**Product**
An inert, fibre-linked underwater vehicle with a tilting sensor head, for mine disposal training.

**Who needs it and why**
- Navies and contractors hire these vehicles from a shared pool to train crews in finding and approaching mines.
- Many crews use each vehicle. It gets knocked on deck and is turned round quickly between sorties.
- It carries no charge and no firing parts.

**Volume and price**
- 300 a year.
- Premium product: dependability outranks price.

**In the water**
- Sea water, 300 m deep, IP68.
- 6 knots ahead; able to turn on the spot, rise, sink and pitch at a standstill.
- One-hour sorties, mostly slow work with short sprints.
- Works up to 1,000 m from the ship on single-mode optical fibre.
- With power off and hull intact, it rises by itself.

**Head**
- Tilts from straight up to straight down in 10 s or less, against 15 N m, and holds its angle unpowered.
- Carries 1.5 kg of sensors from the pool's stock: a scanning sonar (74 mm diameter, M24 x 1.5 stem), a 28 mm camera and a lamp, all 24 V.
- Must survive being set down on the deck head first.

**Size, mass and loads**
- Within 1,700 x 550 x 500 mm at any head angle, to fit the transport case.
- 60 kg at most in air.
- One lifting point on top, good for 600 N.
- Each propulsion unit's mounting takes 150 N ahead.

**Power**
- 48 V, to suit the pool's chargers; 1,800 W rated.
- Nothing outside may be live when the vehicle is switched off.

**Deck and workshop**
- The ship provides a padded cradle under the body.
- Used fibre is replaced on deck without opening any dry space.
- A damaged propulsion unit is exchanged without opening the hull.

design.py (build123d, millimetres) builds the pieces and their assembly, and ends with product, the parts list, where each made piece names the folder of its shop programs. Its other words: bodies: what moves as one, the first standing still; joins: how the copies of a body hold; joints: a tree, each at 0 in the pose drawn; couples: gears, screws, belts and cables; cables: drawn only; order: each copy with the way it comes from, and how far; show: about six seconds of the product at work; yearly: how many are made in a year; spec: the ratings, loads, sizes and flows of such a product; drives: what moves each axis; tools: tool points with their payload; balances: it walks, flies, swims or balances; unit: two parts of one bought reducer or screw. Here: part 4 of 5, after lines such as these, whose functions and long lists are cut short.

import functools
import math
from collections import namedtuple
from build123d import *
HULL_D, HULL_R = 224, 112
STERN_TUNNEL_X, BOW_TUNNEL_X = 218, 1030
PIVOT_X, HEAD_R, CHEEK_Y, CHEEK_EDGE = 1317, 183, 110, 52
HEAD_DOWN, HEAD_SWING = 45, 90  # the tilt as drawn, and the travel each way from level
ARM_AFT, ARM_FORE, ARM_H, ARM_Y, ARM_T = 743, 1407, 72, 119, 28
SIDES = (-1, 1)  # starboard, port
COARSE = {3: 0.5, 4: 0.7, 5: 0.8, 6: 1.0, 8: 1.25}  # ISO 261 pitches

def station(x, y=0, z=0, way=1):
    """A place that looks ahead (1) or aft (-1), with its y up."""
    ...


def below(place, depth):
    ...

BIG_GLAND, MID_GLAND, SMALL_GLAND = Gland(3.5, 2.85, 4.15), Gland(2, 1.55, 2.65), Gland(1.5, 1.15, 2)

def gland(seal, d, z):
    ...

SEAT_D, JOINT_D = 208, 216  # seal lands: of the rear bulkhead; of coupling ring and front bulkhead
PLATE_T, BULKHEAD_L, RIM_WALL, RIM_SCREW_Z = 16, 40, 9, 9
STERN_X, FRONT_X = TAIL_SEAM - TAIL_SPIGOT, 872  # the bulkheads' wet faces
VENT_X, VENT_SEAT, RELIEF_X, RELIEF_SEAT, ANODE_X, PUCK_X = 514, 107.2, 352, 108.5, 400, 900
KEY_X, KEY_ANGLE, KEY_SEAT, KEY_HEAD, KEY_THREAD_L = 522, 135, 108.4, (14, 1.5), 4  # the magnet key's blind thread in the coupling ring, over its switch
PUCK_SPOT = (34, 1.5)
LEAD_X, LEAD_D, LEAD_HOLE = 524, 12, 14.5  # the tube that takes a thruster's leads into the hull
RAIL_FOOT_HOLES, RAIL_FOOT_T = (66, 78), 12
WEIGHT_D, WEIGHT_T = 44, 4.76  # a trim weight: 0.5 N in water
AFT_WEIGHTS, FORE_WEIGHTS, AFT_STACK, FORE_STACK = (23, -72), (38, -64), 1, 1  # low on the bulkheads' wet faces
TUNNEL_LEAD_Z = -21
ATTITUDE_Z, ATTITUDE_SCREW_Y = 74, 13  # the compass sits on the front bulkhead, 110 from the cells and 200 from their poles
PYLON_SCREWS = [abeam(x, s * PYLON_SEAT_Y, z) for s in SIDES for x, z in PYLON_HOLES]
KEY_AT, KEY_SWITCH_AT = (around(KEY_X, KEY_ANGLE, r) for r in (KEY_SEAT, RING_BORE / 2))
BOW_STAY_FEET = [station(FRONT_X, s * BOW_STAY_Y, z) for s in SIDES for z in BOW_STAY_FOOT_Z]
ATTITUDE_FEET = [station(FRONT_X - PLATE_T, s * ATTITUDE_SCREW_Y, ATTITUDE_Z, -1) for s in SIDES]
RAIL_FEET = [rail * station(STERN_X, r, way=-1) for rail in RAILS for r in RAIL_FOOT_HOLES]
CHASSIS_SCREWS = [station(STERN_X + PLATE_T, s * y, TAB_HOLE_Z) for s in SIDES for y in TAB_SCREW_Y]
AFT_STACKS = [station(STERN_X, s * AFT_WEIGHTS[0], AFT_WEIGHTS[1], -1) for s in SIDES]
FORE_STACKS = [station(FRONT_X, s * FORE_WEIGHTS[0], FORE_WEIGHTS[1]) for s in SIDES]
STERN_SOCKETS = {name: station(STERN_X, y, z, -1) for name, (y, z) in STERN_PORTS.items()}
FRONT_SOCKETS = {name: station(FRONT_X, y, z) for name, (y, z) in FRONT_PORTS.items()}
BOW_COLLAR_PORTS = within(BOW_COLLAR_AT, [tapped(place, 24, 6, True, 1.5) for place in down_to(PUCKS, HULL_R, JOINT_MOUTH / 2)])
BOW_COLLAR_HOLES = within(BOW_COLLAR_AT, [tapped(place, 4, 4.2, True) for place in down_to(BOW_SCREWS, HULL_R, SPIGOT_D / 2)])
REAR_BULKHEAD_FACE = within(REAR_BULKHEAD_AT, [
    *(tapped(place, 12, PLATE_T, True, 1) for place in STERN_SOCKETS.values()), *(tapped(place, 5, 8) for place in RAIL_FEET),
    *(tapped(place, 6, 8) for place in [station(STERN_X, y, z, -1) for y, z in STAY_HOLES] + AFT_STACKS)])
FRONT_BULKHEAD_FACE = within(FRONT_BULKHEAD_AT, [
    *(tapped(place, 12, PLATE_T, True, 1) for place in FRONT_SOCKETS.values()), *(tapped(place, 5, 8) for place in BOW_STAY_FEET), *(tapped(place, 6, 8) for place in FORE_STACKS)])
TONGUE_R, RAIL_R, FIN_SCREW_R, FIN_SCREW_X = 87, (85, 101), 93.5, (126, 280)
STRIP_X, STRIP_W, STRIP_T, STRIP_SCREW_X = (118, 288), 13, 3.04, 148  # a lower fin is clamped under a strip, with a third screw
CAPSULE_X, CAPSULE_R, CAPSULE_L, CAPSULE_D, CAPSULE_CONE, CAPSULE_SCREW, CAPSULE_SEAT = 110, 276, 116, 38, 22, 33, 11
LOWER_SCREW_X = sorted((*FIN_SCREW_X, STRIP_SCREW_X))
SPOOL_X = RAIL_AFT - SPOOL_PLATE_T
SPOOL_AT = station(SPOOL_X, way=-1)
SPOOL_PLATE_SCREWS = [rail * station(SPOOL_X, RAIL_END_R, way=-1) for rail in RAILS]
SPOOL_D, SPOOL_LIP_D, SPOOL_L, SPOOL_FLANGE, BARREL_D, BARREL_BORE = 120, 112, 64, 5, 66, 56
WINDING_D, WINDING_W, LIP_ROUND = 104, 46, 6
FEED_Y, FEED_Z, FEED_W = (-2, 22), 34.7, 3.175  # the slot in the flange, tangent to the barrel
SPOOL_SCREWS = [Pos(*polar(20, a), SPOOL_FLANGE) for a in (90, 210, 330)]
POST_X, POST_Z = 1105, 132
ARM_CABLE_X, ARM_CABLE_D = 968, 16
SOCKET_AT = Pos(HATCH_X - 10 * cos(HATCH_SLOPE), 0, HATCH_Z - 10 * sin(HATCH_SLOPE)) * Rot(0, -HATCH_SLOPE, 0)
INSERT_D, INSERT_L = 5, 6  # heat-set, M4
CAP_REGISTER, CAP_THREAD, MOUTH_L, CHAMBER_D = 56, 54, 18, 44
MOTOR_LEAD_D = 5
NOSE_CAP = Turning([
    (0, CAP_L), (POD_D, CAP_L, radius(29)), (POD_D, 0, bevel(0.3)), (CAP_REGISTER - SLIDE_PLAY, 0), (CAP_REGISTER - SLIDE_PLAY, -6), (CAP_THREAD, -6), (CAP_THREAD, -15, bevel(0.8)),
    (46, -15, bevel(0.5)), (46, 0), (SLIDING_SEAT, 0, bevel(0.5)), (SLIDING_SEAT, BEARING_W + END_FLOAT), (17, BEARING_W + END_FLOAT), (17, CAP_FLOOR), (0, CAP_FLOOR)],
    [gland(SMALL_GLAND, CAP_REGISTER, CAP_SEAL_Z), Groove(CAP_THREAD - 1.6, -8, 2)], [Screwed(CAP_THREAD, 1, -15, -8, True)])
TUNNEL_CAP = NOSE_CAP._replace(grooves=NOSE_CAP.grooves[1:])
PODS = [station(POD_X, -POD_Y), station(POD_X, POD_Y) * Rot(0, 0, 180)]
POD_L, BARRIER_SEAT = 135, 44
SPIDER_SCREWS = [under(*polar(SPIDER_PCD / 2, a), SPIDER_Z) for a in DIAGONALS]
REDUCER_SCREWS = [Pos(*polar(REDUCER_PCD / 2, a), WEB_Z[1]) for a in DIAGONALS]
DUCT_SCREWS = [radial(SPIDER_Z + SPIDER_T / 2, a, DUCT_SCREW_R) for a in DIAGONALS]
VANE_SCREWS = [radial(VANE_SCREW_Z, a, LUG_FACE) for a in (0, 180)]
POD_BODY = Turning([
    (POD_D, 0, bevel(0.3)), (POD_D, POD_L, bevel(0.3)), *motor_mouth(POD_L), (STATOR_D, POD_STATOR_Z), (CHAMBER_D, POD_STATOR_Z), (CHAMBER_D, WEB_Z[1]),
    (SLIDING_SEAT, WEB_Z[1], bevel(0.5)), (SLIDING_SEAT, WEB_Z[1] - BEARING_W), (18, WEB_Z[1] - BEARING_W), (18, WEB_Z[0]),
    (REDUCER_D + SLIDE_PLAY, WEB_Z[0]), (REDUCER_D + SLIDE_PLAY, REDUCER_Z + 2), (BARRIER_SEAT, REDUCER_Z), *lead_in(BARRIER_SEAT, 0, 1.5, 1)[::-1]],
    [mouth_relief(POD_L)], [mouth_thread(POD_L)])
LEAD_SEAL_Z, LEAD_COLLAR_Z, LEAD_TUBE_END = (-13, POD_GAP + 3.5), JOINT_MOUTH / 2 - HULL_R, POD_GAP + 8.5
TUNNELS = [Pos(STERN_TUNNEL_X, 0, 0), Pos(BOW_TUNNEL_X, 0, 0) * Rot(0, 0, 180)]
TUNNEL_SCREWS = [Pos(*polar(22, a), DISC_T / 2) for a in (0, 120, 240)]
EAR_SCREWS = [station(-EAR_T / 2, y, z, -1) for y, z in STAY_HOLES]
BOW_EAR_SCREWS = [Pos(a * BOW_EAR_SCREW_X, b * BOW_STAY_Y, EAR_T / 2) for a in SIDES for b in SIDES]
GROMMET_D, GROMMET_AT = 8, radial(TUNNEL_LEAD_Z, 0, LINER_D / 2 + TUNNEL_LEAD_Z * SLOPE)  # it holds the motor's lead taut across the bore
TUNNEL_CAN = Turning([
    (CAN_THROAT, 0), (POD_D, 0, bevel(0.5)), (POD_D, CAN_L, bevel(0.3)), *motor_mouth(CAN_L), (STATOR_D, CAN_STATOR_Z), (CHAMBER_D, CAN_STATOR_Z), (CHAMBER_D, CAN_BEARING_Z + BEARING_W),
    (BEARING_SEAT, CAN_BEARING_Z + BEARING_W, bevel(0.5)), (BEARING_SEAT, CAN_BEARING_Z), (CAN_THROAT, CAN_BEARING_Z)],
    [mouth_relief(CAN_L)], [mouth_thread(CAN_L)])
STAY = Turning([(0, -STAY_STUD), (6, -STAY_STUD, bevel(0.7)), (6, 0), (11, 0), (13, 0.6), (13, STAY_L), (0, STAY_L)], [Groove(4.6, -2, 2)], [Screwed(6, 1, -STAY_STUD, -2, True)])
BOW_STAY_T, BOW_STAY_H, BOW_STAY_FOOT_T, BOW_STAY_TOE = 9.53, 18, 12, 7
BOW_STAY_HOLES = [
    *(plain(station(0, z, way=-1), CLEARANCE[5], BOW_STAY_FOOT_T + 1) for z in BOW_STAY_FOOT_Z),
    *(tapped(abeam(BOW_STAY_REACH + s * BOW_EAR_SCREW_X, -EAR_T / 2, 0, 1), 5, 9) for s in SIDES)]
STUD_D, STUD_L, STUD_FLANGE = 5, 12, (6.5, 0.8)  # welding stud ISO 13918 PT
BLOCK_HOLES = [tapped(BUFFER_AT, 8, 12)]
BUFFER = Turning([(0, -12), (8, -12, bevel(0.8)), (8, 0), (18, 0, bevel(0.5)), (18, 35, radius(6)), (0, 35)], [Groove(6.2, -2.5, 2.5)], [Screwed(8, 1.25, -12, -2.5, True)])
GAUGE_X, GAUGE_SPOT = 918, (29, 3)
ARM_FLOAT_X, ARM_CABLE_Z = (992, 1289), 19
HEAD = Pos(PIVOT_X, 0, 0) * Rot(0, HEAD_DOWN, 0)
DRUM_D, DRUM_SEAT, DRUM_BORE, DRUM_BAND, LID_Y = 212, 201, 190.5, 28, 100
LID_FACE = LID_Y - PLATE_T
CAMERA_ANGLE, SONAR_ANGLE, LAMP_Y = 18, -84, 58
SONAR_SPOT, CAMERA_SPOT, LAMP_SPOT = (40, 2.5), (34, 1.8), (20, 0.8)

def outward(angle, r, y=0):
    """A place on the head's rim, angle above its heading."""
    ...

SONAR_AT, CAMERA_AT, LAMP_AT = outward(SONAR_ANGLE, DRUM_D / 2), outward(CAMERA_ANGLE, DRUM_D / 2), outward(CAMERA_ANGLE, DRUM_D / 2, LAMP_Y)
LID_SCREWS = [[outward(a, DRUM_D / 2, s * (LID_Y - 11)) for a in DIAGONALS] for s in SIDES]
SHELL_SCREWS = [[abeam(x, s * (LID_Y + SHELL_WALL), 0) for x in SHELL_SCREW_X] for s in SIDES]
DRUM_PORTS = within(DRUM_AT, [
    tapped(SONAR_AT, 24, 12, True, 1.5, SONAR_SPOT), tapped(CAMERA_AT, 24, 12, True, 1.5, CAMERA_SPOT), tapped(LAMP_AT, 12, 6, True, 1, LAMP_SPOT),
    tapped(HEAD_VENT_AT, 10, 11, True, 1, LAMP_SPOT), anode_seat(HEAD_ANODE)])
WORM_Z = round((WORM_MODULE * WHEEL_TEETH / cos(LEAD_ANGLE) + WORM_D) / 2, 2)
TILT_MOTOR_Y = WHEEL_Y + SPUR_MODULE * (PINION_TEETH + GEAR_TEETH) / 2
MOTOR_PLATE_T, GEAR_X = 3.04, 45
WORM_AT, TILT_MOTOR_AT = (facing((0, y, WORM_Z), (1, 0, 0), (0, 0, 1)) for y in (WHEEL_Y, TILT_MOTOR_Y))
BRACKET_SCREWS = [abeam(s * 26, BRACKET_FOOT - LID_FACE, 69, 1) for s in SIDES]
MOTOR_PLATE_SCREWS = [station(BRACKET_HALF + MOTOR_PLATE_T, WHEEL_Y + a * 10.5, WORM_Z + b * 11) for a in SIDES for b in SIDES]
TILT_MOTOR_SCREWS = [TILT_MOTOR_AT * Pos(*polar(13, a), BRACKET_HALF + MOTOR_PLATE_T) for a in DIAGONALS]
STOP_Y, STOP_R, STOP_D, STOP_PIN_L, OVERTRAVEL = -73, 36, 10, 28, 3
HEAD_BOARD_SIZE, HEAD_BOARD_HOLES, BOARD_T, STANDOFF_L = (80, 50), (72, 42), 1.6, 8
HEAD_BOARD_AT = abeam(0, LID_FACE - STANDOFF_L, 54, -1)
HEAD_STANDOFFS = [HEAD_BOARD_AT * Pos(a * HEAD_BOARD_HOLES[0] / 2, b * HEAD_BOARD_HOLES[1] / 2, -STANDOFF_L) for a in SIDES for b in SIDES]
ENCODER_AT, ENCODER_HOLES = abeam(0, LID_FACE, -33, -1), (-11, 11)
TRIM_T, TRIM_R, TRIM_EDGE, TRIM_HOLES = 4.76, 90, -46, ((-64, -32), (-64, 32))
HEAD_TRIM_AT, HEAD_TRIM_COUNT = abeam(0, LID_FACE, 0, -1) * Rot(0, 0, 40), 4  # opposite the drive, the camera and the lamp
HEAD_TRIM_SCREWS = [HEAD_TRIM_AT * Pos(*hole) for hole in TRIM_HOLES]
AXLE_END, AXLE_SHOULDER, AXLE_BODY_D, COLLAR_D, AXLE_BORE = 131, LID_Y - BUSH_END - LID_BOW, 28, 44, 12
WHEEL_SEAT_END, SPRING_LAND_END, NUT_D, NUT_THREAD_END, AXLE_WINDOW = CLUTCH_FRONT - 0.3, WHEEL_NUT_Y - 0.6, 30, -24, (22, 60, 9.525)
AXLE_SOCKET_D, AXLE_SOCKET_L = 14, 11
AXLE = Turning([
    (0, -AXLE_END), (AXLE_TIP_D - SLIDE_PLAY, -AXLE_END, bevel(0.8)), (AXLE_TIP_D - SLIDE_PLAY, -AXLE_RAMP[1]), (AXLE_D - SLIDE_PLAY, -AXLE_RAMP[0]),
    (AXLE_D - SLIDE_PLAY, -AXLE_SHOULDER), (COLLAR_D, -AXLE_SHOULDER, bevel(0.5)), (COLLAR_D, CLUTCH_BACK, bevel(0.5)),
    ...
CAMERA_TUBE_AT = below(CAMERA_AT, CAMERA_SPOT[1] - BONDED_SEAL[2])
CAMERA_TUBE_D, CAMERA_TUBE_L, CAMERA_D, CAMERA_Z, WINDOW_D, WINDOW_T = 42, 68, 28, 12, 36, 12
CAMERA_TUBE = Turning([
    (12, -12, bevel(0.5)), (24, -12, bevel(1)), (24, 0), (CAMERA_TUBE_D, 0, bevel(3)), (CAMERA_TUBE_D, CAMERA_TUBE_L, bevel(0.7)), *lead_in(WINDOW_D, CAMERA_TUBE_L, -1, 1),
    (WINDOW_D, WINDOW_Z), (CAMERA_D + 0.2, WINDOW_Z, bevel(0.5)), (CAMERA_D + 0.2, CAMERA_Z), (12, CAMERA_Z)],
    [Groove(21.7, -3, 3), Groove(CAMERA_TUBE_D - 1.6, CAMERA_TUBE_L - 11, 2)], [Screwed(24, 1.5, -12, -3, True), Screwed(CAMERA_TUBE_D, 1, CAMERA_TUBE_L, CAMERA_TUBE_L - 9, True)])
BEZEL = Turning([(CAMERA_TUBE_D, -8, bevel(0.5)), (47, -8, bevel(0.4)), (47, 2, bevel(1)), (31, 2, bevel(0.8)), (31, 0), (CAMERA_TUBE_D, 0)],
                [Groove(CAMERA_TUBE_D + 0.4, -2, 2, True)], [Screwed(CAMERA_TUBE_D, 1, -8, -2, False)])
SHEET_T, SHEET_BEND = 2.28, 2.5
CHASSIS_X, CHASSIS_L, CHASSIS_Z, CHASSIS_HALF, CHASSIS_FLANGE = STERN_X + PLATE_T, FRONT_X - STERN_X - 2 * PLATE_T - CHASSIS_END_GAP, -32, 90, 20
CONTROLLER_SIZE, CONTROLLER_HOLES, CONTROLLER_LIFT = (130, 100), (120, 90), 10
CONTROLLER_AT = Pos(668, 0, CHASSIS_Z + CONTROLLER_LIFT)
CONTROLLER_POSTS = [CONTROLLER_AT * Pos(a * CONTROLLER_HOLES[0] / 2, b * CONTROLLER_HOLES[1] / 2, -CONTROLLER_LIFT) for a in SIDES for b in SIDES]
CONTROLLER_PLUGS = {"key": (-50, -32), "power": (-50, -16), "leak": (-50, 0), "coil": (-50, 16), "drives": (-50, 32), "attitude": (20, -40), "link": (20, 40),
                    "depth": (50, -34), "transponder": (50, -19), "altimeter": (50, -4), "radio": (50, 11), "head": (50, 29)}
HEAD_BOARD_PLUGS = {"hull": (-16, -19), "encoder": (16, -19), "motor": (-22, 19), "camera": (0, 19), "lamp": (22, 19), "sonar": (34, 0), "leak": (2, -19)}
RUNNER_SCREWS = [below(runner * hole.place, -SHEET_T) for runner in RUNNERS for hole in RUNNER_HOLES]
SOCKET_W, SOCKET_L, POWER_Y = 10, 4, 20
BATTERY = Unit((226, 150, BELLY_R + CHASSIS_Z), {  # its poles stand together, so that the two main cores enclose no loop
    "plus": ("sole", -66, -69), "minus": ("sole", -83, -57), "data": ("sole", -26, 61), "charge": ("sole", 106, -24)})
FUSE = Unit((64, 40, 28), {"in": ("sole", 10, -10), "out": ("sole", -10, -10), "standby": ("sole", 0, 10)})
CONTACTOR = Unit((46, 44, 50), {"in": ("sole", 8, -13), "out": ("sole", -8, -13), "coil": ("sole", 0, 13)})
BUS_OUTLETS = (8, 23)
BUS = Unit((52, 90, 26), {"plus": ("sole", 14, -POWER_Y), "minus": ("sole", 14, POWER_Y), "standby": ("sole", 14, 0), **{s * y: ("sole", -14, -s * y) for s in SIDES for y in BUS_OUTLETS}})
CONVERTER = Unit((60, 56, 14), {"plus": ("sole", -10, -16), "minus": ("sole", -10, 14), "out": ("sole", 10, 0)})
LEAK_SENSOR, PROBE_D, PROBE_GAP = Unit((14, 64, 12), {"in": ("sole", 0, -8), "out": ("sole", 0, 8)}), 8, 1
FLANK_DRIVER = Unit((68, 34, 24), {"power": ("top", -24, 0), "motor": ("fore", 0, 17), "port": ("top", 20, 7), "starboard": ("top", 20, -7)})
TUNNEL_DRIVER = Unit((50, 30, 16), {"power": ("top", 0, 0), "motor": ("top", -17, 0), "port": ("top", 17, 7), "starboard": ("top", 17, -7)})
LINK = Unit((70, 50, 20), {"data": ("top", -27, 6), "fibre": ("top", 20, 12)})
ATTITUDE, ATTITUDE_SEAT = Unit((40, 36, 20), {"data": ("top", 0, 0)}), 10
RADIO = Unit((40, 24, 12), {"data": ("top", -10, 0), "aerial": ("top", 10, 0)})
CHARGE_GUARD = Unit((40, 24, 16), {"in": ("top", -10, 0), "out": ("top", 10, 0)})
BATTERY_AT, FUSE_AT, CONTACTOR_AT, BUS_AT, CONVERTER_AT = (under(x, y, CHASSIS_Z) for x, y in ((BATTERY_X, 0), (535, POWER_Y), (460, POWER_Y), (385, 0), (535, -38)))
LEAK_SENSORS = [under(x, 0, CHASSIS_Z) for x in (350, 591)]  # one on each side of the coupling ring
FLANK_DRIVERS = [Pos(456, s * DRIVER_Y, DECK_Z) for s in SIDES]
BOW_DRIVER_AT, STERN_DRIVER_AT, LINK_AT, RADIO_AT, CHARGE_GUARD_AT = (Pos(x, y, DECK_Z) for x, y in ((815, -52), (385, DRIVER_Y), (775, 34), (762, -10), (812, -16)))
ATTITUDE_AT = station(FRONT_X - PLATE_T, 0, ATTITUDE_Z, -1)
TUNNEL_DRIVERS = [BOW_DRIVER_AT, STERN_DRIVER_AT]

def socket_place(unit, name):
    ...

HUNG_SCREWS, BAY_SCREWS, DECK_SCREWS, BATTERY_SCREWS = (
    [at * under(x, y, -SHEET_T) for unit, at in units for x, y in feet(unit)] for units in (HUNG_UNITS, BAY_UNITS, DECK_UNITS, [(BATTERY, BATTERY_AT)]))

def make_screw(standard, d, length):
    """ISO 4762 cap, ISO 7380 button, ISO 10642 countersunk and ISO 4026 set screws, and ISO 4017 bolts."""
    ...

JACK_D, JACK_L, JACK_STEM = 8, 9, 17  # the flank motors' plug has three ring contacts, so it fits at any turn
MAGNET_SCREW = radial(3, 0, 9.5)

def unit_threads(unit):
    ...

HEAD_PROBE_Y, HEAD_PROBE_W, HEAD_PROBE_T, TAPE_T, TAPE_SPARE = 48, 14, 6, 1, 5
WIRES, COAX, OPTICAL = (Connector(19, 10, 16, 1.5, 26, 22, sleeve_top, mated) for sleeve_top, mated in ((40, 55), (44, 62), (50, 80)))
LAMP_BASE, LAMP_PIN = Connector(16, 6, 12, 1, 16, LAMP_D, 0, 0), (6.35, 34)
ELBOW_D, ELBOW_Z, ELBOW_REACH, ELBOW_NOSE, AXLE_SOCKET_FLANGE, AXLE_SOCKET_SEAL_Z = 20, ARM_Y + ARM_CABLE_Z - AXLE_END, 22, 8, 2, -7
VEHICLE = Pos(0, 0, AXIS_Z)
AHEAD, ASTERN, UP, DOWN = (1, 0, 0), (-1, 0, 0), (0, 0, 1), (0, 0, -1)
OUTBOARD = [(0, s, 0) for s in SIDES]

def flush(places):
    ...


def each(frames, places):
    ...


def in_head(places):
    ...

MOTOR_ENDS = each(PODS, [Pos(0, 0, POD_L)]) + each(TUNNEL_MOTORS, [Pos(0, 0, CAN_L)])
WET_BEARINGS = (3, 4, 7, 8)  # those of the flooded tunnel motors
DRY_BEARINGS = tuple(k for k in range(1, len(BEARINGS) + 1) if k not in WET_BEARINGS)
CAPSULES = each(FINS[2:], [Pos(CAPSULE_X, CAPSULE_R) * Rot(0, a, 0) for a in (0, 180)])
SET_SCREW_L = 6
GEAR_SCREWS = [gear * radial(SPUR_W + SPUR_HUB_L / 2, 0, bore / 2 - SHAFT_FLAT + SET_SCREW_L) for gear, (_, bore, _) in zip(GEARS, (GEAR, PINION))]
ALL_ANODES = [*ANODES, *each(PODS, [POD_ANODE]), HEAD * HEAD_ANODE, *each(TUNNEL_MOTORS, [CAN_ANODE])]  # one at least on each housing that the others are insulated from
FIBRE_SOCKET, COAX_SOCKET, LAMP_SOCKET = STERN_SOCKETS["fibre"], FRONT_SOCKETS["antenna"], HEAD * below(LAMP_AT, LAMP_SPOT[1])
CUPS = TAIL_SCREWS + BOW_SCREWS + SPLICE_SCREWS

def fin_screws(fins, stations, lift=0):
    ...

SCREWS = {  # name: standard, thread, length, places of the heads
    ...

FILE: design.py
    "Pylon screw": (4762, 5, 25, PYLON_SCREWS),
    "Rail screw": (4762, 5, 20, [below(place, -RAIL_FOOT_T) for place in RAIL_FEET]),
    "Fin screw": (7380, 5, 16, fin_screws((0, 1), FIN_SCREW_X)),
    "Strip screw": (7380, 5, 20, fin_screws((2, 3), LOWER_SCREW_X, STRIP_T)),
    "Capsule screw": (4762, 5, 20, each(CAPSULES, [Pos(CAPSULE_SCREW, 0, CAPSULE_SEAT)])),
    "Spool plate screw": (7380, 4, 10, SPOOL_PLATE_SCREWS),
    "Spool screw": (7380, 3, 8, each([SPOOL_AT], SPOOL_SCREWS)),
    "Reducer screw": (4762, 3, 16, each(PODS, REDUCER_SCREWS)),
    "Magnet screw": (4026, 4, SET_SCREW_L, each(PODS, [MAGNET_SCREW])),
    "Spider screw": (10642, 4, 25, each(PODS, flush(SPIDER_SCREWS))),
    "Duct screw": (10642, 3, 12, each(PODS, flush(DUCT_SCREWS))),
    "Vane screw": (7380, 4, 16, each(PODS, VANE_SCREWS)),
    "Tunnel motor screw": (7380, 4, 10, each(TUNNELS, TUNNEL_SCREWS)),
    "Ear screw": (4762, 5, 12, each(TUNNELS[:1], EAR_SCREWS) + each(TUNNELS[1:], BOW_EAR_SCREWS)),
    "Stay screw": (4762, 5, 20, [below(place, -BOW_STAY_FOOT_T) for place in BOW_STAY_FEET]),
    "Attitude screw": (4762, 4, 16, [below(place, -ATTITUDE_SEAT) for place in ATTITUDE_FEET]),
    "Chassis screw": (4762, 5, 10, [below(place, -SHEET_T) for place in CHASSIS_SCREWS]),
    "Battery screw": (7380, 5, 10, BATTERY_SCREWS),
    "Hanger screw": (7380, 4, 8, HUNG_SCREWS),
    "Bay screw": (7380, 4, 8, BAY_SCREWS),
    "Runner screw": (7380, 4, 10, RUNNER_SCREWS),
    "Deck screw": (7380, 4, 8, DECK_SCREWS),
    "Controller screw": (7380, 3, 6, [below(place, -CONTROLLER_LIFT - BOARD_T) for place in CONTROLLER_POSTS]),
    "Head board screw": (7380, 3, 6, in_head([below(place, -STANDOFF_L - BOARD_T) for place in HEAD_STANDOFFS])),
    "Lid screw": (10642, 4, 12, in_head(flush(LID_SCREWS[0] + LID_SCREWS[1]))),
    "Shell screw": (4762, 4, 12, in_head(SHELL_SCREWS[0] + SHELL_SCREWS[1])),
    "Bracket screw": (4762, 5, 20, in_head(BRACKET_SCREWS)),
    "Motor plate screw": (10642, 3, 8, in_head(flush(MOTOR_PLATE_SCREWS))),
    "Tilt motor screw": (10642, 3, 8, in_head(flush(TILT_MOTOR_SCREWS))),
    "Gear screw": (4026, 4, SET_SCREW_L, GEAR_SCREWS),
    "Encoder screw": (4762, 3, 18, in_head([ENCODER_AT * Pos(x, 0, 12) for x in ENCODER_HOLES])),
    "Aft trim screw": (4017, 6, 12, [below(place, -AFT_STACK * WEIGHT_T) for place in AFT_STACKS]),
    "Fore trim screw": (4762, 6, 12, [below(place, -FORE_STACK * WEIGHT_T) for place in FORE_STACKS]),
    "Head trim screw": (4762, 5, 25, in_head([below(place, -HEAD_TRIM_COUNT * TRIM_T) for place in HEAD_TRIM_SCREWS]))}


def placed(piece, places):
    return [VEHICLE * place * piece for place in places]


def screws(name):
    standard, d, length, places = SCREWS[name]
    return placed(make_screw(standard, d, length), places)


# ---------------------------------------------------------------- The product
YELLOW, BLACK, STEEL, ANODISED, FLOAT = "#e9d41c", "#17181a", "stainless steel", "black anodised", "#d9c9a0 paint"
ALUMINIUM, MARINE, ACETAL, NYLON, LAMINATE = "aluminium 6061-T6", "stainless steel 316", "acetal (POM)", "PA6-GF30", "phenolic laminate"


def world(place):
    return [round(v, 3) for v in (VEHICLE * place).position]


def way(place, sign=1):
    return [round(sign * v, 5) for v in Plane(place).z_dir]


def named(name, *numbers):
    return [f"{name}-{k}" for k in numbers or (1,)]


def every(name):
    return named(name, *range(1, len(SCREWS[name][3]) + 1))


def thread(d, pitch, start, end, male, place=Location()):
    return {"male": male, "d": d, "pitch": pitch, "from": list((place * Pos(0, 0, start)).position), "to": list((place * Pos(0, 0, end)).position)}


def made(name, material, finish, turning=None, holes=(), **more):
    threads = [thread(*t) for t in (turning.threads if turning else ())] + [thread(h.tap, h.pitch, -h.spot_depth, -h.thread, False, h.place) for h in holes if h.tap]
    return {name: {"folder": name.lower().replace(" ", "_"), "material": material, "finish": finish, **({"threads": threads} if threads else {}), **more}}


def bought(name, what, finish, material, grams, *threads, **more):
    return {name: {"bought": what, "finish": finish, "material": material, "grams": grams, **({"threads": list(threads)} if threads else {}), **more}}


def barrel_thread(kind, male):
    return thread(kind.barrel, kind.pitch, kind.neck, kind.top + (not male), male)


def boxed(name, what, finish, grams, unit):
    return bought(name, what, finish, "aluminium", grams, *(thread(d, COARSE[d], 0, -8.5, False, place) for place, d in unit_threads(unit)))


O_RINGS = {name: (bore, seal.cord, gland(seal, land, 0).d) for name, bore, seal, land in (  # each is stretched by 2 to 3%, so that the largest of its size still hugs its groove
    ("Bulkhead seal", 197, BIG_GLAND, SEAT_D), ("Joint seal", 205, BIG_GLAND, JOINT_D), ("Lid seal", 190, BIG_GLAND, DRUM_SEAT), ("Cap seal", 52, SMALL_GLAND, CAP_REGISTER),
    ("Barrier seal", 40, MID_GLAND, BARRIER_SEAT), ("Lead seal", 9.5, SMALL_GLAND, LEAD_D), ("Socket seal", 11.5, SMALL_GLAND, AXLE_SOCKET_D), ("Window seal", 33, SMALL_GLAND, WINDOW_D))}
REDUCER, COUPLING, ENCODER = "planetary reducer 42 mm 5:1, 2 Nm rated, 3 Nm peak, 15000 rpm", "magnetic coupling 26/31 x 30, 8 poles", "absolute magnetic ring encoder 28 mm bore, 14 bit"
FLANK_MOTOR, TUNNEL_MOTOR = "frameless brushless motor 50 x 38, 48 V 700 W, sensorless, with a three-pole socket", "frameless brushless motor 50 x 28, 48 V 150 W, stator and rotor potted for sea water"
TILT_MOTOR = "DC gear motor 32 mm, 24 V 30 W, 10:1"
PIECES = {
    **made("Rear hull", ALUMINIUM, f"{YELLOW} paint"), **made("Main hull", ALUMINIUM, f"{YELLOW} paint"), **made("Coupling ring", ALUMINIUM, ANODISED),
    **made("Bow collar", ALUMINIUM, ANODISED, holes=BOW_COLLAR_PORTS + BOW_COLLAR_HOLES),
    **made("Rear bulkhead", ALUMINIUM, ANODISED, holes=REAR_BULKHEAD_FACE), **made("Front bulkhead", ALUMINIUM, ANODISED, holes=FRONT_BULKHEAD_FACE),
    **made("Tail", "ASA", f"{YELLOW} plastic"), **made("Bow top", "ASA", f"{YELLOW} plastic"), **made("Bow bottom", "ASA", f"{YELLOW} plastic"),
    **made("Upper fin", NYLON, f"{YELLOW} plastic"), **made("Lower fin", NYLON, f"{YELLOW} plastic"), **made("Capsule", MARINE, STEEL), **made("Fin rail", ALUMINIUM, ANODISED),
    **made("Spool plate", "aluminium 5052-H32", ANODISED), **made("Spool", ACETAL, "white plastic"),
    **made("Stern float", "foam", FLOAT), **made("Bow float", "foam", FLOAT), **made("Arm float", "foam", FLOAT),
    **made("Tail float", "foam", FLOAT), **made("Head float", "foam", FLOAT),  # the floats are rigid polyurethane of FOAM_DENSITY, not a soft foam
    **made("Nose cap", ALUMINIUM, ANODISED, NOSE_CAP), **made("Pod body", ALUMINIUM, ANODISED, POD_BODY), **made("Motor shaft", "stainless steel 303", STEEL),
    **made("Barrier", "titanium grade 2", "grey titanium"), **made("Spider", ALUMINIUM, ANODISED), **made("Duct", NYLON, f"{BLACK} plastic"), **made("Vane", ACETAL, f"{BLACK} plastic"),
    **made("Starboard propeller", "PA12", f"{BLACK} plastic"), **made("Port propeller", "PA12", f"{BLACK} plastic"), **made("Propeller bush", LAMINATE, "brown plastic"),
    **made("Hub ring", LAMINATE, "brown plastic"), **made("Pylon", ACETAL, f"{BLACK} plastic"), **made("Lead tube", MARINE, STEEL),
    **made("Stern liner", NYLON, f"{BLACK} plastic"), **made("Bow liner", NYLON, f"{BLACK} plastic"), **made("Motor can", ALUMINIUM, ANODISED, TUNNEL_CAN),
    **made("Tunnel shaft", MARINE, STEEL), **made("Tunnel propeller", "PA12", f"{BLACK} plastic"),
    **made("Stern stay", ALUMINIUM, ANODISED, STAY), **made("Bow stay", ALUMINIUM, ANODISED, holes=BOW_STAY_HOLES),
    **made("Band", MARINE, STEEL), **made("Band pad", "rubber EPDM", "black rubber"), **made("Doubler", MARINE, STEEL), **made("Handle block", MARINE, STEEL, holes=BLOCK_HOLES), **made("Handle", MARINE, STEEL),
    **made("Buffer", ACETAL, "white plastic", BUFFER), **made("Arm", ALUMINIUM, f"{YELLOW} paint"), **made("Saddle", "aluminium 6063-T6", f"{YELLOW} paint"),
    **made("Root block", "aluminium 6063-T6", f"{YELLOW} paint"), **made("Keeper", MARINE, STEEL), **made("Axle", MARINE, STEEL, AXLE),
    **made("Starboard shell", "ASA", "#eeeeea plastic"), **made("Port shell", "ASA", "#eeeeea plastic"), **made("Drum", ALUMINIUM, ANODISED, holes=DRUM_PORTS),
    **made("Starboard lid", ALUMINIUM, ANODISED), **made("Port lid", ALUMINIUM, ANODISED), **made("Head bush", ACETAL, "white plastic"),
    **made("Worm", "alloy steel 42CrMo4", "steel"), **made("Spur gear", "brass C360", "brass"), **made("Pinion", "steel C45", "steel"),
    **made("Worm bracket", ALUMINIUM, "aluminium"), **made("Motor plate", "aluminium 5052-H32", "aluminium"), **made("Trim plate", "stainless steel 304", STEEL),
    **made("Camera tube", ALUMINIUM, ANODISED, CAMERA_TUBE), **made("Window", "acrylic", "clear"), **made("Bezel", ALUMINIUM, ANODISED, BEZEL),
    **made("Chassis", "aluminium 5052-H32", "aluminium"),
    **made("Controller", "FR4", "green plastic"), **made("Head board", "FR4", "green plastic"),
    **made("Runner", ACETAL, "white plastic"), **made("Splice", "PA12", f"{BLACK} plastic"), **made("Trim weight", MARINE, STEEL),
    **made("Tunnel cap", ALUMINIUM, ANODISED, TUNNEL_CAP), **made("Clutch plate", "stainless steel 304", STEEL), **made("Screw cup", MARINE, STEEL), **made("Fin strip", "aluminium 5052-H32", ANODISED),
    **made("Stay float", "foam", FLOAT), **made("Liner float", "foam", FLOAT),

    **{name: {"bought": f"ISO{standard} M{d}x{length}", "finish": STEEL, "material": "stainless steel A4"} for name, (standard, d, length, _) in SCREWS.items()},
    **{name: {"bought": f"ORING {bore}x{cord}", "material": "rubber NBR"} for name, (bore, cord, _) in O_RINGS.items()},
    **{name: {"bought": what, "finish": STEEL, "material": "stainless steel A4"} for name, what in {
        "Root nut": "ISO7040 M5", "Band nut": "ISO7040 M5", "Tunnel nut": "ISO7040 M6", "Tunnel washer": "ISO7089 M6", "Propeller nut": "ISO7040 M8", "Antenna nut": "ISO7040 M6",
        "Ring key": "ISO2338 3x10", "Stop pin": f"ISO2338 10x{STOP_PIN_L}", "Stop finger": "ISO2338 10x30", "Bracket pin": "ISO2338 4x20", "Controller post": "STANDOFF M3x10"}.items()},
    "Outer ring": {"bought": "BEARING 608"}, "Inner ring": {"bought": "BEARING 608"},
    "Splice insert": {"bought": f"INSERT M4x{INSERT_L}", "finish": STEEL, "material": MARINE},
    **{name: {"bought": "BEARING 608", "finish": "white plastic", "material": "ceramic"} for name in ("Wet outer ring", "Wet inner ring")},
    **bought("Flank stator", FLANK_MOTOR, "copper", "steel", 330), **bought("Flank rotor", FLANK_MOTOR, "dark grey steel", "steel", 90),
    **bought("Tunnel stator", TUNNEL_MOTOR, "copper", "steel", 240), **bought("Tunnel rotor", TUNNEL_MOTOR, "dark grey steel", "steel", 65),
    **bought("Reducer housing", REDUCER, "steel", "steel", 200, *(thread(3, 0.5, -10, -18, False, place) for place in REDUCER_SCREWS)),
    **bought("Reducer input", REDUCER, "steel", "steel", 25), **bought("Reducer output", REDUCER, "steel", "steel", 55),
    **bought("Inner magnets", f"{COUPLING}, inner magnet rotor on steel", "dark grey steel", "steel", 150, thread(4, 0.7, 0.5, -5.5, False, MAGNET_SCREW)),
    **bought("Outer magnets", f"{COUPLING}, potted outer magnet ring", "dark grey plastic", "neodymium magnet", 110),
    **bought("Axle seal", "high-pressure rotary shaft seal 25x35x6, 60 bar", "black rubber", "rubber NBR", 5), **bought("Thrust washer", "polymer thrust washer 26x44x1.5", "dark grey plastic", "plastic", 2),
    **bought("Strap", "band clamp 10 mm, coated stainless", "dark grey paint", MARINE, 18, flexible=True),
    **{name: piece for socket_name, plug_name, kind, mating, what, grams in (  # the optical pair is mated on deck, when the spool is changed
        ("Penetrator", "Wet plug", WIRES, "wet-mate", "six-pole, 60 V 10 A", 20), ("Coax penetrator", "Coax plug", COAX, "wet-mate", "coaxial, 50 ohm", 25),
        ("Fibre penetrator", "Fibre plug", OPTICAL, "dry-mate", "optical, single-mode", 45)) for name, piece in {
        **bought(socket_name, f"{mating} bulkhead socket M12x1 with face seal and potted leads, {what}, 300 m open-face", STEEL, MARINE, 45, thread(12, 1, 0, -PLATE_T, True), barrel_thread(kind, True)),
        **bought(plug_name, f"{mating} plug moulded on its cable, with locking sleeve, {what}, 300 m", f"{BLACK} plastic", "polyurethane", grams, barrel_thread(kind, False))}.items()},
    **bought("Lamp socket", "wet-mate bulkhead socket M12x1 with face seal and potted leads, two-pole concentric, 24 V 2 A, 300 m open-face", STEEL, MARINE, 28, thread(12, 1, 0, -PLATE_T, True), barrel_thread(LAMP_BASE, True)),
    **bought("Lead grommet", "flanged rubber cable grommet for a 5 mm cable in an 8 mm hole", "black rubber", "rubber CR", 0.3),
    **bought("Root stud", f"welding stud ISO 13918 PT M{STUD_D}x{STUD_L}", STEEL, MARINE, 2, thread(STUD_D, COARSE[STUD_D], STUD_FLANGE[1], STUD_L, True)),
    **bought("Cooling pad", "self-adhesive graphite-over-foam thermal pad 160 x 25, 4 free, film-faced for sliding, 1.3 W/K", "dark grey plastic", "foam", 6),
    **bought("Motor plug", "potted three-pole ring-contact plug 8 mm with leads, 60 V 25 A, 30 bar", "brass", "brass", 8),
    **bought("Wave spring", "wave spring washer for bearing 608, 21.5 x 17, 2 free, 60 N at 1", STEEL, "stainless spring steel 301", 0.3),
    **bought("Worm shim", "shim ring DIN 988 16x22, 0.2 to 0.8", "steel", "steel", 0.7),
    **bought("Worm wheel", "throated worm wheel, module 1.5, 50 teeth, right hand, for an 18 mm worm, 30 Nm, without hub, bored 32 H7", "bronze", "phosphor bronze", 450),
    **bought("Thrust ring", "fabric laminate thrust washer 16x30x1.5", "brown plastic", LAMINATE, 1), **bought("Propeller washer", "large washer ISO 7093 M8", STEEL, "stainless steel A4", 6),
    **bought("Chassis pin", "cone-pointed locating pin 5x22 with a knurled shank", STEEL, "stainless steel A4", 3),
    **bought("Vent plug", "vacuum test plug M10x1 with face seal", STEEL, MARINE, 20, thread(10, 1, 0, -10, True)),
    **bought("Relief valve", "pressure relief valve M16x1.5, 0.7 bar, with face seal", STEEL, MARINE, 25, thread(16, 1.5, 0, -7, True)),
    **bought("Anode", "zinc disc anode 16 x 3", "zinc", "zinc", 4),
    **bought("Transponder", "acoustic positioning transponder M24x1.5, 24 V 2 W", f"{BLACK} plastic", "polyurethane", 150, thread(24, 1.5, 0, -9, True)),
    **bought("Altimeter", "echo altimeter M24x1.5, 24 V 1 W", f"{BLACK} plastic", "polyurethane", 60, thread(24, 1.5, 0, -9, True)),
    **bought("Depth gauge", "potted flush pressure sensor M20x1.5, 40 bar, 24 V", STEEL, MARINE, 40, thread(20, 1.5, 0, -10, True)),
    **bought("Blanking plug", "blanking plug M20x1.5", STEEL, MARINE, 35, thread(20, 1.5, 0, -10, True)),
    **bought("Antenna", "potted stub antenna M6 with coaxial lead, 300 m", "white plastic", "polyurethane", 20, thread(6, 1, 0, -14, True)),
    **bought("Charge socket", "wet-mate charging socket M12x1 with cap, 60 V 10 A", STEEL, MARINE, 40, thread(12, 1, 0, -14, True)),
    **bought("Socket nut", "thin nut M12x1", STEEL, MARINE, 5, thread(12, 1, 0, 4, False)),
    **bought("Key switch", "potted reed switch 24 V 0.5 A, for a magnet key", f"{BLACK} plastic", "polyurethane", 8),
    **bought("Magnet key", "screw-in magnet key M12x1 with a nylon locking patch", STEEL, MARINE, 6, thread(12, 1, 0, -KEY_THREAD_L, True)),
    **bought("Eye", "ceramic bell-mouth guide eye 26 mm", "white plastic", "ceramic", 28),
    **bought("Fibre winding", "optical fibre cord 0.4 mm, 1560 m", "#e08a2c plastic", "cord", 260),
    **boxed("Battery", "lithium-ion battery pack 13S5P 48 V 17 Ah with protection, thermistor and CAN monitor, in a sealed aluminium case", "#27477c plastic", 3500, BATTERY),
    **boxed("Fuse", "fuse holder with 50 A 80 V fuse", "black plastic", 50, FUSE), **boxed("Contactor", "sealed contactor 100 A, coil 24 V 2 W", "grey plastic", 170, CONTACTOR),
    **boxed("Bus", "two-pole distribution block 80 A with two 25 A and two 7.5 A fuses", "red plastic", 120, BUS), **boxed("Converter", "DC-DC converter 48 V to 24 V 100 W, fused, with remote switch input", "black paint", 110, CONVERTER),
    **boxed("Leak sensor", "bilge leak sensor 5 V with loop-through, short probe", "blue plastic", 20, LEAK_SENSOR),
    **boxed("Bay sensor", "bilge leak sensor 5 V with loop-through, long probe", "blue plastic", 20, LEAK_SENSOR), **bought("Head probe", "self-adhesive leak sensing tape 14 x 330 with its terminal, two conductors", "blue plastic", "plastic", 6),
    **boxed("Radio", "radio beacon and GNSS receiver 24 V 1 W, CAN", "grey paint", 25, RADIO),
    **boxed("Charge guard", "blocking diode module 100 V with 10 A fuse", "black paint", 25, CHARGE_GUARD),
    **boxed("Flank driver", "sensorless brushless motor driver 48 V 30 A, CAN", "blue anodised aluminium", 110, FLANK_DRIVER),
    **boxed("Tunnel driver", "brushless motor driver 48 V 10 A, CAN", "blue anodised aluminium", 45, TUNNEL_DRIVER),
    **boxed("Link", "fibre converter with video encoder 24 V 5 W", "grey paint", 120, LINK), **bought("Attitude sensor", "attitude and heading sensor 5 V", "orange paint", "aluminium", 45),
    **bought("Tilt motor", TILT_MOTOR, "black paint", "steel", 330, *(thread(3, 0.5, -MOTOR_PLATE_T, -MOTOR_PLATE_T - 6, False, TILT_MOTOR_AT.inverse() * place) for place in TILT_MOTOR_SCREWS)),
    **bought("Tilt motor shaft", TILT_MOTOR, "steel", "steel", 9),
    **bought("Disc spring", "disc spring DIN 2093 C 63, 63 x 31 x 1.8, 4.15 free, 4.3 kN at 2.4", "blackened steel", "spring steel", 33),
    **bought("Wheel nut", "lock nut KMK 6 M30x1.5", "steel", "steel", 55, thread(NUT_D, 1.5, 0, 9, False)),
    **bought("Encoder ring", f"{ENCODER}, ring", "dark grey steel", "steel", 45), **bought("Read head", f"{ENCODER}, read head for a 5 V supply, SPI at 3.3 V levels", "black plastic", "plastic", 10),
    **bought("Pillar", "hexagon standoff M3x8, male and female", "brass", "brass", 2, thread(3, 0.5, 0, -6, True), thread(3, 0.5, STANDOFF_L, STANDOFF_L - 6, False)),
    **bought("Axle socket", "push-in wet-mate bulkhead socket 14 mm with potted leads, six-pole, 300 m", STEEL, MARINE, 12),
    **bought("Elbow", "right-angle wet-mate plug moulded on its cable, six-pole, 300 m", "black rubber", "rubber CR", 10),
    # The sonar scans all round; its zero bearing is measured once it is tight, and stored
    **bought("Sonar", "scanning sonar M24x1.5 with face seal, 24 V 5 W, 300 m", "#1f44b0 plastic", "polyurethane", 620, thread(24, 1.5, 0, -10, True)),
    **bought("Lamp", "subsea LED lamp with a screw base and concentric wet-mate contacts, 24 V 10 W", STEEL, "aluminium", 110, barrel_thread(LAMP_BASE, False)),
    **bought("Camera", "bullet camera 28 mm, 24 V 2 W", "black paint", "aluminium", 50), **bought("Camera seal", "bonded seal M24", "black rubber", "rubber NBR", 4)}


# Cables
def lead(d, finish, *corners, frame=Location(), body="hull"):
    """A cable along a line of corners, each rounded to 3.3 diameters."""
    points, through = [(frame * Pos(*corner)).position for corner in corners], []
    ways = [(b - a).normalized() for a, b in zip(points, points[1:])]
    through.append((points[0], ways[0]))
    for corner, come, go in zip(points[1:], ways, ways[1:]):
        reach = 3.3 * d * math.tan(math.radians(come.get_angle(go)) / 2)
        through += [(corner - come * reach, come), (corner + go * reach, go)]
    through.append((points[-1], ways[-1]))
    return {"d": d, "finish": finish, "through": [[body, world(Pos(point)), list(heading)] for point, heading in through]}


def socket(unit, at, name):
    return tuple((at * socket_place(unit, name) * Pos(0, 0, SOCKET_L)).position)


def over(point, z):
    """Down onto a socket from the height z."""
    return [(point[0], point[1], z), point]


def onto_controller(name, z=14):
    return over(tuple((CONTROLLER_AT * Pos(*CONTROLLER_PLUGS[name], BOARD_T)).position), z)


def onto_head_board(name, y):
    x, top, z = (HEAD_BOARD_AT * Pos(*HEAD_BOARD_PLUGS[name], BOARD_T)).position
    return [(x, y, z), (x, top, z)]


def into_plug(place, run, kind=WIRES):
    """Straight into the plug on a bulkhead socket."""
    return [tuple(below(place, -z).position) for z in (kind.mated + run, kind.mated)]


def from_socket(place, run):
    """Straight out of a bulkhead socket's dry end."""
    return [tuple(below(place, depth).position) for depth in (PLATE_T, PLATE_T + run)]


def at_rim(angle, r, y=0):
    return tuple(outward(angle, r, y).position)


def hoop(a, b, z=16):
    return [*over(a, z)[::-1], *over(b, z)]


def drive_feed(unit, at, y, z):
    return lead(5, RED, *hoop(socket(BUS, BUS_AT, y), socket(unit, at, "power"), z))


def main_link(finish, a, b):
    return lead(7, finish, *hoop(socket(*a), socket(*b), 0))


def flank_lead(side, at):
    x, y, z = socket(FLANK_DRIVER, at, "motor")
    return lead(6, SHEATH, (x, y, z), (LEAD_X, y, z), (LEAD_X, side * CHASSIS_HALF, 0), (LEAD_X, side * (HULL_R + LEAD_TUBE_END - JACK_STEM), 0))


def head_loop():
    """From the socket along the axle, out of its window and once round it to the head's board."""
    cable = lead(6, SHEATH, (0, AXLE_END + 0.5 - AXLE_SOCKET_L, 0), (0, 32, 0), at_rim(HEAD_DOWN, 46, 32), at_rim(0, 68, 32), *(at_rim(a, 64, 32) for a in (-60, -120, -175)),
                 (-52, 32, 35), *onto_head_board("hull", 32), frame=HEAD, body="head")
    for point in cable["through"][:3]:
        point[0] = "hull"
    return cable


RED, SHEATH, GREY, FIBRE = "red rubber", "black rubber", "grey plastic", "#f0e6c0 plastic"
ARM_CABLE_Y, LEAD_END = ARM_Y + ARM_CABLE_Z, 19.5
CAN_CHAIN = [(TUNNEL_DRIVER, TUNNEL_DRIVERS[1]), (FLANK_DRIVER, FLANK_DRIVERS[1]), (FLANK_DRIVER, FLANK_DRIVERS[0]), (TUNNEL_DRIVER, TUNNEL_DRIVERS[0])]

# Rails: 48 V, 38 A rated and 57 A for some seconds, from the battery through the 50 A fuse and the contactor to the fused bus and the four thruster drivers;
#   24 V, 3.3 A peak, from the converter, which hangs on the fuse ahead of the contactor, through a 5 A fuse on the controller; 5 V and 3.3 V, 0.4 A, from each board's own regulators;
#   54.6 V, 8 A, from the charging socket through the guard's 10 A fuse and blocking diode to the battery, so that the socket's pins are dead.
# Each 24 V outlet has its own limit, so a flooded unit or a chafed cable takes out only itself: the head's cable an electronic fuse of 3.2 A, which the controller resets;
#   depth gauge, altimeter, transponder, radio and link a fast fuse each on the controller; lamp, sonar and camera one each on the head board.
# Battery: 816 Wh give the hour at a sortie's mean of 800 W, and 27 minutes flat out. Its two pads shed 2.6 W/K, so the cells warm by 10 K, and by 40 K flat out;
#   its monitor is on the drivers' CAN bus, and from 55 C the controller eases the thrusters. The minus core lies along the plus cores, and the controller takes what is left
#   of their field off the compass, in proportion to the current.
# Flank motors (15 A rated, 22 A peak, sensorless): flank drivers, 6 mm cables from the plugs in the lead tubes, plugged through the ring's mouth before the battery is hung.
# Tunnel motors (4 A rated, 6 A peak): tunnel drivers, 5 mm cables, by a socket in each bulkhead.
# Tilt motor (1.3 A, limited to 1.9 A), encoder, camera, lamp, sonar and leak probe: the head board, which gets 24 V, CAN and video by the 6 mm cable in the port arm and the axle.
# Depth gauge, transponder, altimeter, radio, attitude sensor, the two leak sensors and fibre link: plugs on the controller; the antenna's coaxial lead ends on the radio. The worm is the only brake.
# Stop: the screwed-in magnet key switches the converter, so without it the contactor is open and nothing outside is live; the controller opens it on a console stop or one second without link.
# Leak: the contactor stays in, with or without link. The controller stops the flank thrusters and climbs on both tunnels (70 N, 0.6 m/s, 9 minutes from 300 m), which lift 7 litres
#   of water where the vehicle's own lift bears 0.15; at the surface it holds there on the tunnels, with its beacon on, until it is stopped.
# The first six cables are single cores; each of the others holds all the cores of its unit.
# Spare length: 350 mm in the leads behind the front bulkhead, so that they are plugged before the fore body slides home; 300 mm in those of antenna, charging socket and bow tunnel,
#   which lies coiled in the bow collar's well. They are drawn without it, and the 0.4 mm fibre 1 mm thick
# The leads of tunnel motors, depth gauge, antenna and charging socket are threaded through their holes first; then their plugs are moulded on, with no splice. The pucks' plugs pass their M24 holes.
CABLES = [
    main_link(RED, (BATTERY, BATTERY_AT, "plus"), (FUSE, FUSE_AT, "in")),
    main_link(RED, (FUSE, FUSE_AT, "out"), (CONTACTOR, CONTACTOR_AT, "in")),
    main_link(RED, (CONTACTOR, CONTACTOR_AT, "out"), (BUS, BUS_AT, "plus")),
    lead(7, SHEATH, *over(socket(BATTERY, BATTERY_AT, "minus"), 0)[::-1], (560, 23, 0), (436, 22, 0), *over(socket(BUS, BUS_AT, "minus"), 0)),
    lead(2.5, RED, *hoop(socket(FUSE, FUSE_AT, "standby"), socket(CONVERTER, CONVERTER_AT, "plus"), -12)),
    lead(2.5, SHEATH, *hoop(socket(CONVERTER, CONVERTER_AT, "minus"), socket(BUS, BUS_AT, "standby"), 7)),
    lead(4, RED, *over(socket(CONVERTER, CONVERTER_AT, "out"), 14)[::-1], *onto_controller("power")),
    lead(3, GREY, *over(socket(CONTACTOR, CONTACTOR_AT, "coil"), 6)[::-1], *onto_controller("coil", 6)),
    lead(3, GREY, *hoop(socket(LEAK_SENSOR, LEAK_SENSORS[0], "out"), socket(LEAK_SENSOR, LEAK_SENSORS[1], "in"), 34)),
    lead(3, GREY, *over(socket(LEAK_SENSOR, LEAK_SENSORS[1], "out"), 4)[::-1], *onto_controller("leak", 4)),
    *(drive_feed(FLANK_DRIVER, at, s * BUS_OUTLETS[0], 22) for s, at in zip(SIDES, FLANK_DRIVERS)),
    drive_feed(TUNNEL_DRIVER, BOW_DRIVER_AT, -BUS_OUTLETS[1], 40), drive_feed(TUNNEL_DRIVER, STERN_DRIVER_AT, BUS_OUTLETS[1], 10),
    *(flank_lead(s, at) for s, at in zip(SIDES, FLANK_DRIVERS)),
    lead(3, GREY, *onto_controller("drives", 28)[::-1], (500, 69, 28), *over(socket(*CAN_CHAIN[0], "port"), 28)),
    *(lead(3, GREY, *hoop(socket(*a, "starboard"), socket(*b, "port"))) for a, b in zip(CAN_CHAIN, CAN_CHAIN[1:])),
    lead(3, GREY, *hoop(socket(*CAN_CHAIN[-1], "starboard"), socket(BATTERY, BATTERY_AT, "data"), 8)),
    *(lead(3, GREY, *over(socket(unit, at, "data"), 14)[::-1], *onto_controller(name)) for unit, at, name in ((LINK, LINK_AT, "link"), (RADIO, RADIO_AT, "radio"))),
    lead(3, GREY, socket(ATTITUDE, ATTITUDE_AT, "data"), (800, 0, ATTITUDE_Z), *onto_controller("attitude", ATTITUDE_Z)),
    lead(4, RED, *hoop(socket(CHARGE_GUARD, CHARGE_GUARD_AT, "out"), socket(BATTERY, BATTERY_AT, "charge"))),
    # From the bulkhead sockets and the key switch inward
    lead(MOTOR_LEAD_D, SHEATH, *from_socket(STERN_SOCKETS["tunnel"], 14), (342, 83, 14), *over(socket(TUNNEL_DRIVER, STERN_DRIVER_AT, "motor"), 14)),
    lead(3, GREY, *(tuple((KEY_SWITCH_AT * Pos(x, 0, -5)).position) for x in (15, 28)), (570, -78, 32), *onto_controller("key", 32)),
    lead(2, FIBRE, *from_socket(FIBRE_SOCKET, 424), *over(socket(LINK, LINK_AT, "fibre"), 32)),
    lead(MOTOR_LEAD_D, SHEATH, *from_socket(FRONT_SOCKETS["tunnel"], 18), (822, -24, 28), *over(socket(TUNNEL_DRIVER, BOW_DRIVER_AT, "motor"), 30)),
    *(lead(d, GREY, *from_socket(FRONT_SOCKETS[name], 56), *onto_controller(name, z)) for name, d, z in (("transponder", 3.5, 46), ("altimeter", 3.5, 54), ("depth", 3, 54), ("head", 6, 60))),
    lead(3, GREY, *from_socket(COAX_SOCKET, 40), *over(socket(RADIO, RADIO_AT, "aerial"), 66)),
    lead(4, RED, *from_socket(FRONT_SOCKETS["charge"], 20), *over(socket(CHARGE_GUARD, CHARGE_GUARD_AT, "in"), 66)),
    # In the water, each to its plug; the stern tunnel's loop lets its plug come off
    lead(MOTOR_LEAD_D, SHEATH, (STERN_TUNNEL_X + LEAD_END, 0, TUNNEL_LEAD_Z), (293.5, 0, TUNNEL_LEAD_Z), (293.5, 34, TUNNEL_LEAD_Z), (262, 70, -35), (226, 83, -35), *into_plug(STERN_SOCKETS["tunnel"], 19)),
    lead(2, FIBRE, (SPOOL_X - SPOOL_FLANGE + 1, FEED_Y[0] + 2, FEED_Z), (SPOOL_X + 0.5, FEED_Y[1] - 2, FEED_Z), (119, 40, FEED_Z), (140, 70, FEED_Z), *into_plug(FIBRE_SOCKET, 30, OPTICAL)),
    lead(MOTOR_LEAD_D, SHEATH, (BOW_TUNNEL_X - LEAD_END, 0, TUNNEL_LEAD_Z), (962, 0, TUNNEL_LEAD_Z), *into_plug(FRONT_SOCKETS["tunnel"], 12)),
    lead(3.5, SHEATH, (PUCK_X, 0, HULL_R - PUCK_SPOT[1] - 18), (PUCK_X, 0, 62), (945, 0, 62), *into_plug(FRONT_SOCKETS["transponder"], 18)),
    lead(3.5, SHEATH, (PUCK_X, 0, PUCK_SPOT[1] + 30 - HULL_R), (PUCK_X, 0, -40), (945, -20, -40), *into_plug(FRONT_SOCKETS["altimeter"], 18)),
    lead(3, SHEATH, (GAUGE_X, 13 - ARM_Y - ARM_T, 0), (GAUGE_X, -121, 0), (ARM_CABLE_X, -121, 0), (ARM_CABLE_X, -84, 0), *into_plug(FRONT_SOCKETS["depth"], ARM_CABLE_X - FRONT_X - WIRES.mated)),
    lead(3, SHEATH, (POST_X, 0, POST_Z - 14), (POST_X, 0, 98), (1096, 62, 94), (1060, 68, 73), (975, 68, 73), *into_plug(COAX_SOCKET, 16, COAX)),
    lead(4, SHEATH, tuple((SOCKET_AT * Pos(-6, 0, -12)).position), (1128, -6, 112), (1100, -62, 95), (1060, -68, 73), (975, -68, 73), *into_plug(FRONT_SOCKETS["charge"], 20)),
    lead(6, SHEATH, (PIVOT_X - ELBOW_REACH, ARM_CABLE_Y, 0), (ARM_CABLE_X, ARM_CABLE_Y, 0), (ARM_CABLE_X, 84, 0), *into_plug(FRONT_SOCKETS["head"], ARM_CABLE_X - FRONT_X - WIRES.mated)),
    lead(1, FIBRE, (70, 0, WINDING_D / 2), (57, 0, 57.5), (47, 0, 57.5), (15.5, 0, 0), (0, 0, 0)),  # the winding's last turn, on its way out
    head_loop(),
    *(lead(3, GREY, *corners, frame=HEAD, body="head") for corners in (
        [(-45, TILT_MOTOR_Y + 20, WORM_Z), (-45, 18, WORM_Z), *onto_head_board("motor", 48)],
        [(0, LID_FACE - 16, -36), (0, 54, -36), (32, 54, -14), (32, 54, 16), *onto_head_board("encoder", 54)],
        [tuple((CAMERA_TUBE_AT * Pos(0, 0, CAMERA_Z)).position), at_rim(CAMERA_ANGLE, 74), (56, 18, 56), *onto_head_board("camera", 45)],
        [at_rim(CAMERA_ANGLE, DRUM_D / 2 - LAMP_SPOT[1] - PLATE_T, LAMP_Y), at_rim(CAMERA_ANGLE, 72, LAMP_Y), *onto_head_board("lamp", LAMP_Y)],
        [at_rim(SONAR_ANGLE, DRUM_D / 2 - 12.5), at_rim(SONAR_ANGLE, 74), (74, 8, -25), (74, 48, 10), *onto_head_board("sonar", 50)],
        [(0, HEAD_PROBE_Y, HEAD_PROBE_T - DRUM_SEAT / 2), (0, HEAD_PROBE_Y, -60), (-32, HEAD_PROBE_Y, -20), (-32, HEAD_PROBE_Y, 12), *onto_head_board("leak", HEAD_PROBE_Y)]))]


# Order of assembly
def put(copies, direction=UP, travel=60, **more):
    direction = way(direction) if isinstance(direction, Location) else list(direction)
    return {"put": [copies] if isinstance(copies, str) else copies, "from": direction, "travel": travel, **more}


def first(copy):
    return {"put": [copy] if isinstance(copy, str) else copy}


def group(name, *steps):
    return {"group": name, "steps": list(steps)}


def drive_in(name, part=0, of=1):
    """Steps for the screws of that name, or for one of several equal shares of them."""
    _, _, length, places = SCREWS[name]
    share, steps = len(places) // of, {}
    for k in range(part * share, (part + 1) * share):
        steps.setdefault(tuple(way(places[k])), []).append(f"{name}-{k + 1}")
    return [put(copies, direction, length + 12) for direction, copies in steps.items()]


def bearing(k):
    """The outer and the inner ring."""
    names, kind = (("Wet outer ring", "Wet inner ring"), WET_BEARINGS) if k in WET_BEARINGS else (("Outer ring", "Inner ring"), DRY_BEARINGS)
    return [f"{name}-{kind.index(k) + 1}" for name in names]


def inner_rings(*numbers):
    return [bearing(k)[1] for k in numbers]


def motor_steps(k, kind, shaft, cap, *in_cap):
    """Bearing, stator, rotor and cap of motor k, all through the housing's mouth.
    In a pod the reducer leaves no way for an anvil, so both bearings are pressed on the shaft first; they slide into their seats, and the wave spring holds them home."""
    mouth, n = MOTOR_ENDS[k - 1], (k - 1) % 2 + 1
    in_housing, on_shaft = ([], [put(bearing(k), way(mouth, -1), 25)]) if kind == "Flank" else ([put(bearing(k), mouth, 90)], [])
    return [
        *in_housing, put(f"{kind} stator-{n}", mouth, 80),
        group(f"rotor {k}", first(f"{shaft}-{n}"), *on_shaft, put(f"{kind} rotor-{n}", mouth, 70), put(bearing(k + 4), mouth, 15)), put(f"@rotor {k}", mouth, 130),
        group(f"cap {k}", first(f"{cap}-{n}"), *(put(f"{name}-{k}", way(mouth, -1), 30) for name in in_cap)), put(f"@cap {k}", mouth, 30)]


def anode_steps(k):
    return [put(f"Anode-{k}", ALL_ANODES[k - 1], 10), *drive_in("Anode screw", k - 1, len(ALL_ANODES))]


def pod_group(k, propeller_name):
    return group(
        f"thruster {k}", first(f"Pod body-{k}"), *anode_steps(k + 2),
        group(f"reducer {k}", first([f"Reducer {part}-{k}" for part in ("housing", "input", "output")]), put(f"Inner magnets-{k}", ASTERN, 25), *drive_in("Magnet screw", k - 1, 2)),
        put(f"@reducer {k}", ASTERN, 60), *drive_in("Reducer screw", k - 1, 2), *motor_steps(k, "Flank", "Motor shaft", "Nose cap", "Cap seal", "Wave spring"),
        group(f"barrier {k}", first(f"Barrier-{k}"), put(f"Barrier seal-{k}", AHEAD, 15)), put(f"@barrier {k}", ASTERN, 70),
        put(f"Spider-{k}", ASTERN, 90), *drive_in("Spider screw", k - 1, 2),
        group(f"propeller {k}", first(propeller_name), put(f"Propeller bush-{k}", AHEAD, 65), put(f"Outer magnets-{k}", AHEAD, 40), put(f"Hub ring-{k}", AHEAD, 10), put(f"Thrust ring-{k}", ASTERN, 10)),
        put(f"@propeller {k}", ASTERN, 80), put(f"Propeller washer-{k}", ASTERN, 20), put(f"Propeller nut-{k}", ASTERN, 20),
        group(f"duct {k}", first(f"Duct-{k}"), put(f"Vane-{k}", ASTERN, 40), *drive_in("Vane screw", k - 1, 2)), put(f"@duct {k}", ASTERN, 90), *drive_in("Duct screw", k - 1, 2))


def tunnel_group(k, liner, *more):
    return group(
        f"tunnel {k}", first(liner),
        group(f"tunnel motor {k}", first(f"Motor can-{k}"), *anode_steps(k + 5), *motor_steps(k + 2, "Tunnel", "Tunnel shaft", "Tunnel cap", "Wave spring")),
        put(f"@tunnel motor {k}", DOWN, 180), *drive_in("Tunnel motor screw", k - 1, 2), put(f"Lead grommet-{k}", TUNNELS[k - 1] * GROMMET_AT, 10),
        put(f"Tunnel propeller-{k}", UP, 130), put(f"Tunnel washer-{k}", UP, 100), put(f"Tunnel nut-{k}", UP, 100), *more)


def from_the_side(plug, side):
    return {"put": [plug], "path": [[WIRES.neck - WIRES.top - 2, 0, 0], [60 * v for v in side]]}


def cup_steps(fairing):
    return [put(f"Screw cup-{n}", CUPS[n - 1], 10) for n in CUPS_IN[fairing]]


def lid_steps(k, lid):
    inward, outside = OUTBOARD[2 - k], OUTBOARD[k - 1]
    return [first(lid), put(f"Lid seal-{k}", inward, 20), put(f"Head bush-{k}", inward, 40), put(f"Axle seal-{2 * k}", outside, 20), put(f"Axle seal-{2 * k - 1}", outside, 20)]


STARBOARD, PORT = OUTBOARD
PROPELLERS = ["Starboard propeller-1", "Port propeller-1"]
HEADING, HEAD_UP = way(HEAD * station(0)), way(HEAD)
CAMERA_WAY = way(HEAD * CAMERA_AT)
HEAD_TRIM = named("Trim plate", *range(1, HEAD_TRIM_COUNT + 1))
WEIGHTS = named("Trim weight", *range(1, 2 * (AFT_STACK + FORE_STACK) + 1))
CUPS_IN = {"Tail-1": range(1, 11), "Bow top-1": (11, 12, 13, 17, 18), "Bow bottom-1": (14, 15, 16, 19, 20)}
SPLICED = ((2, 3), (1, 4))  # the inserts of the starboard and of the port splice
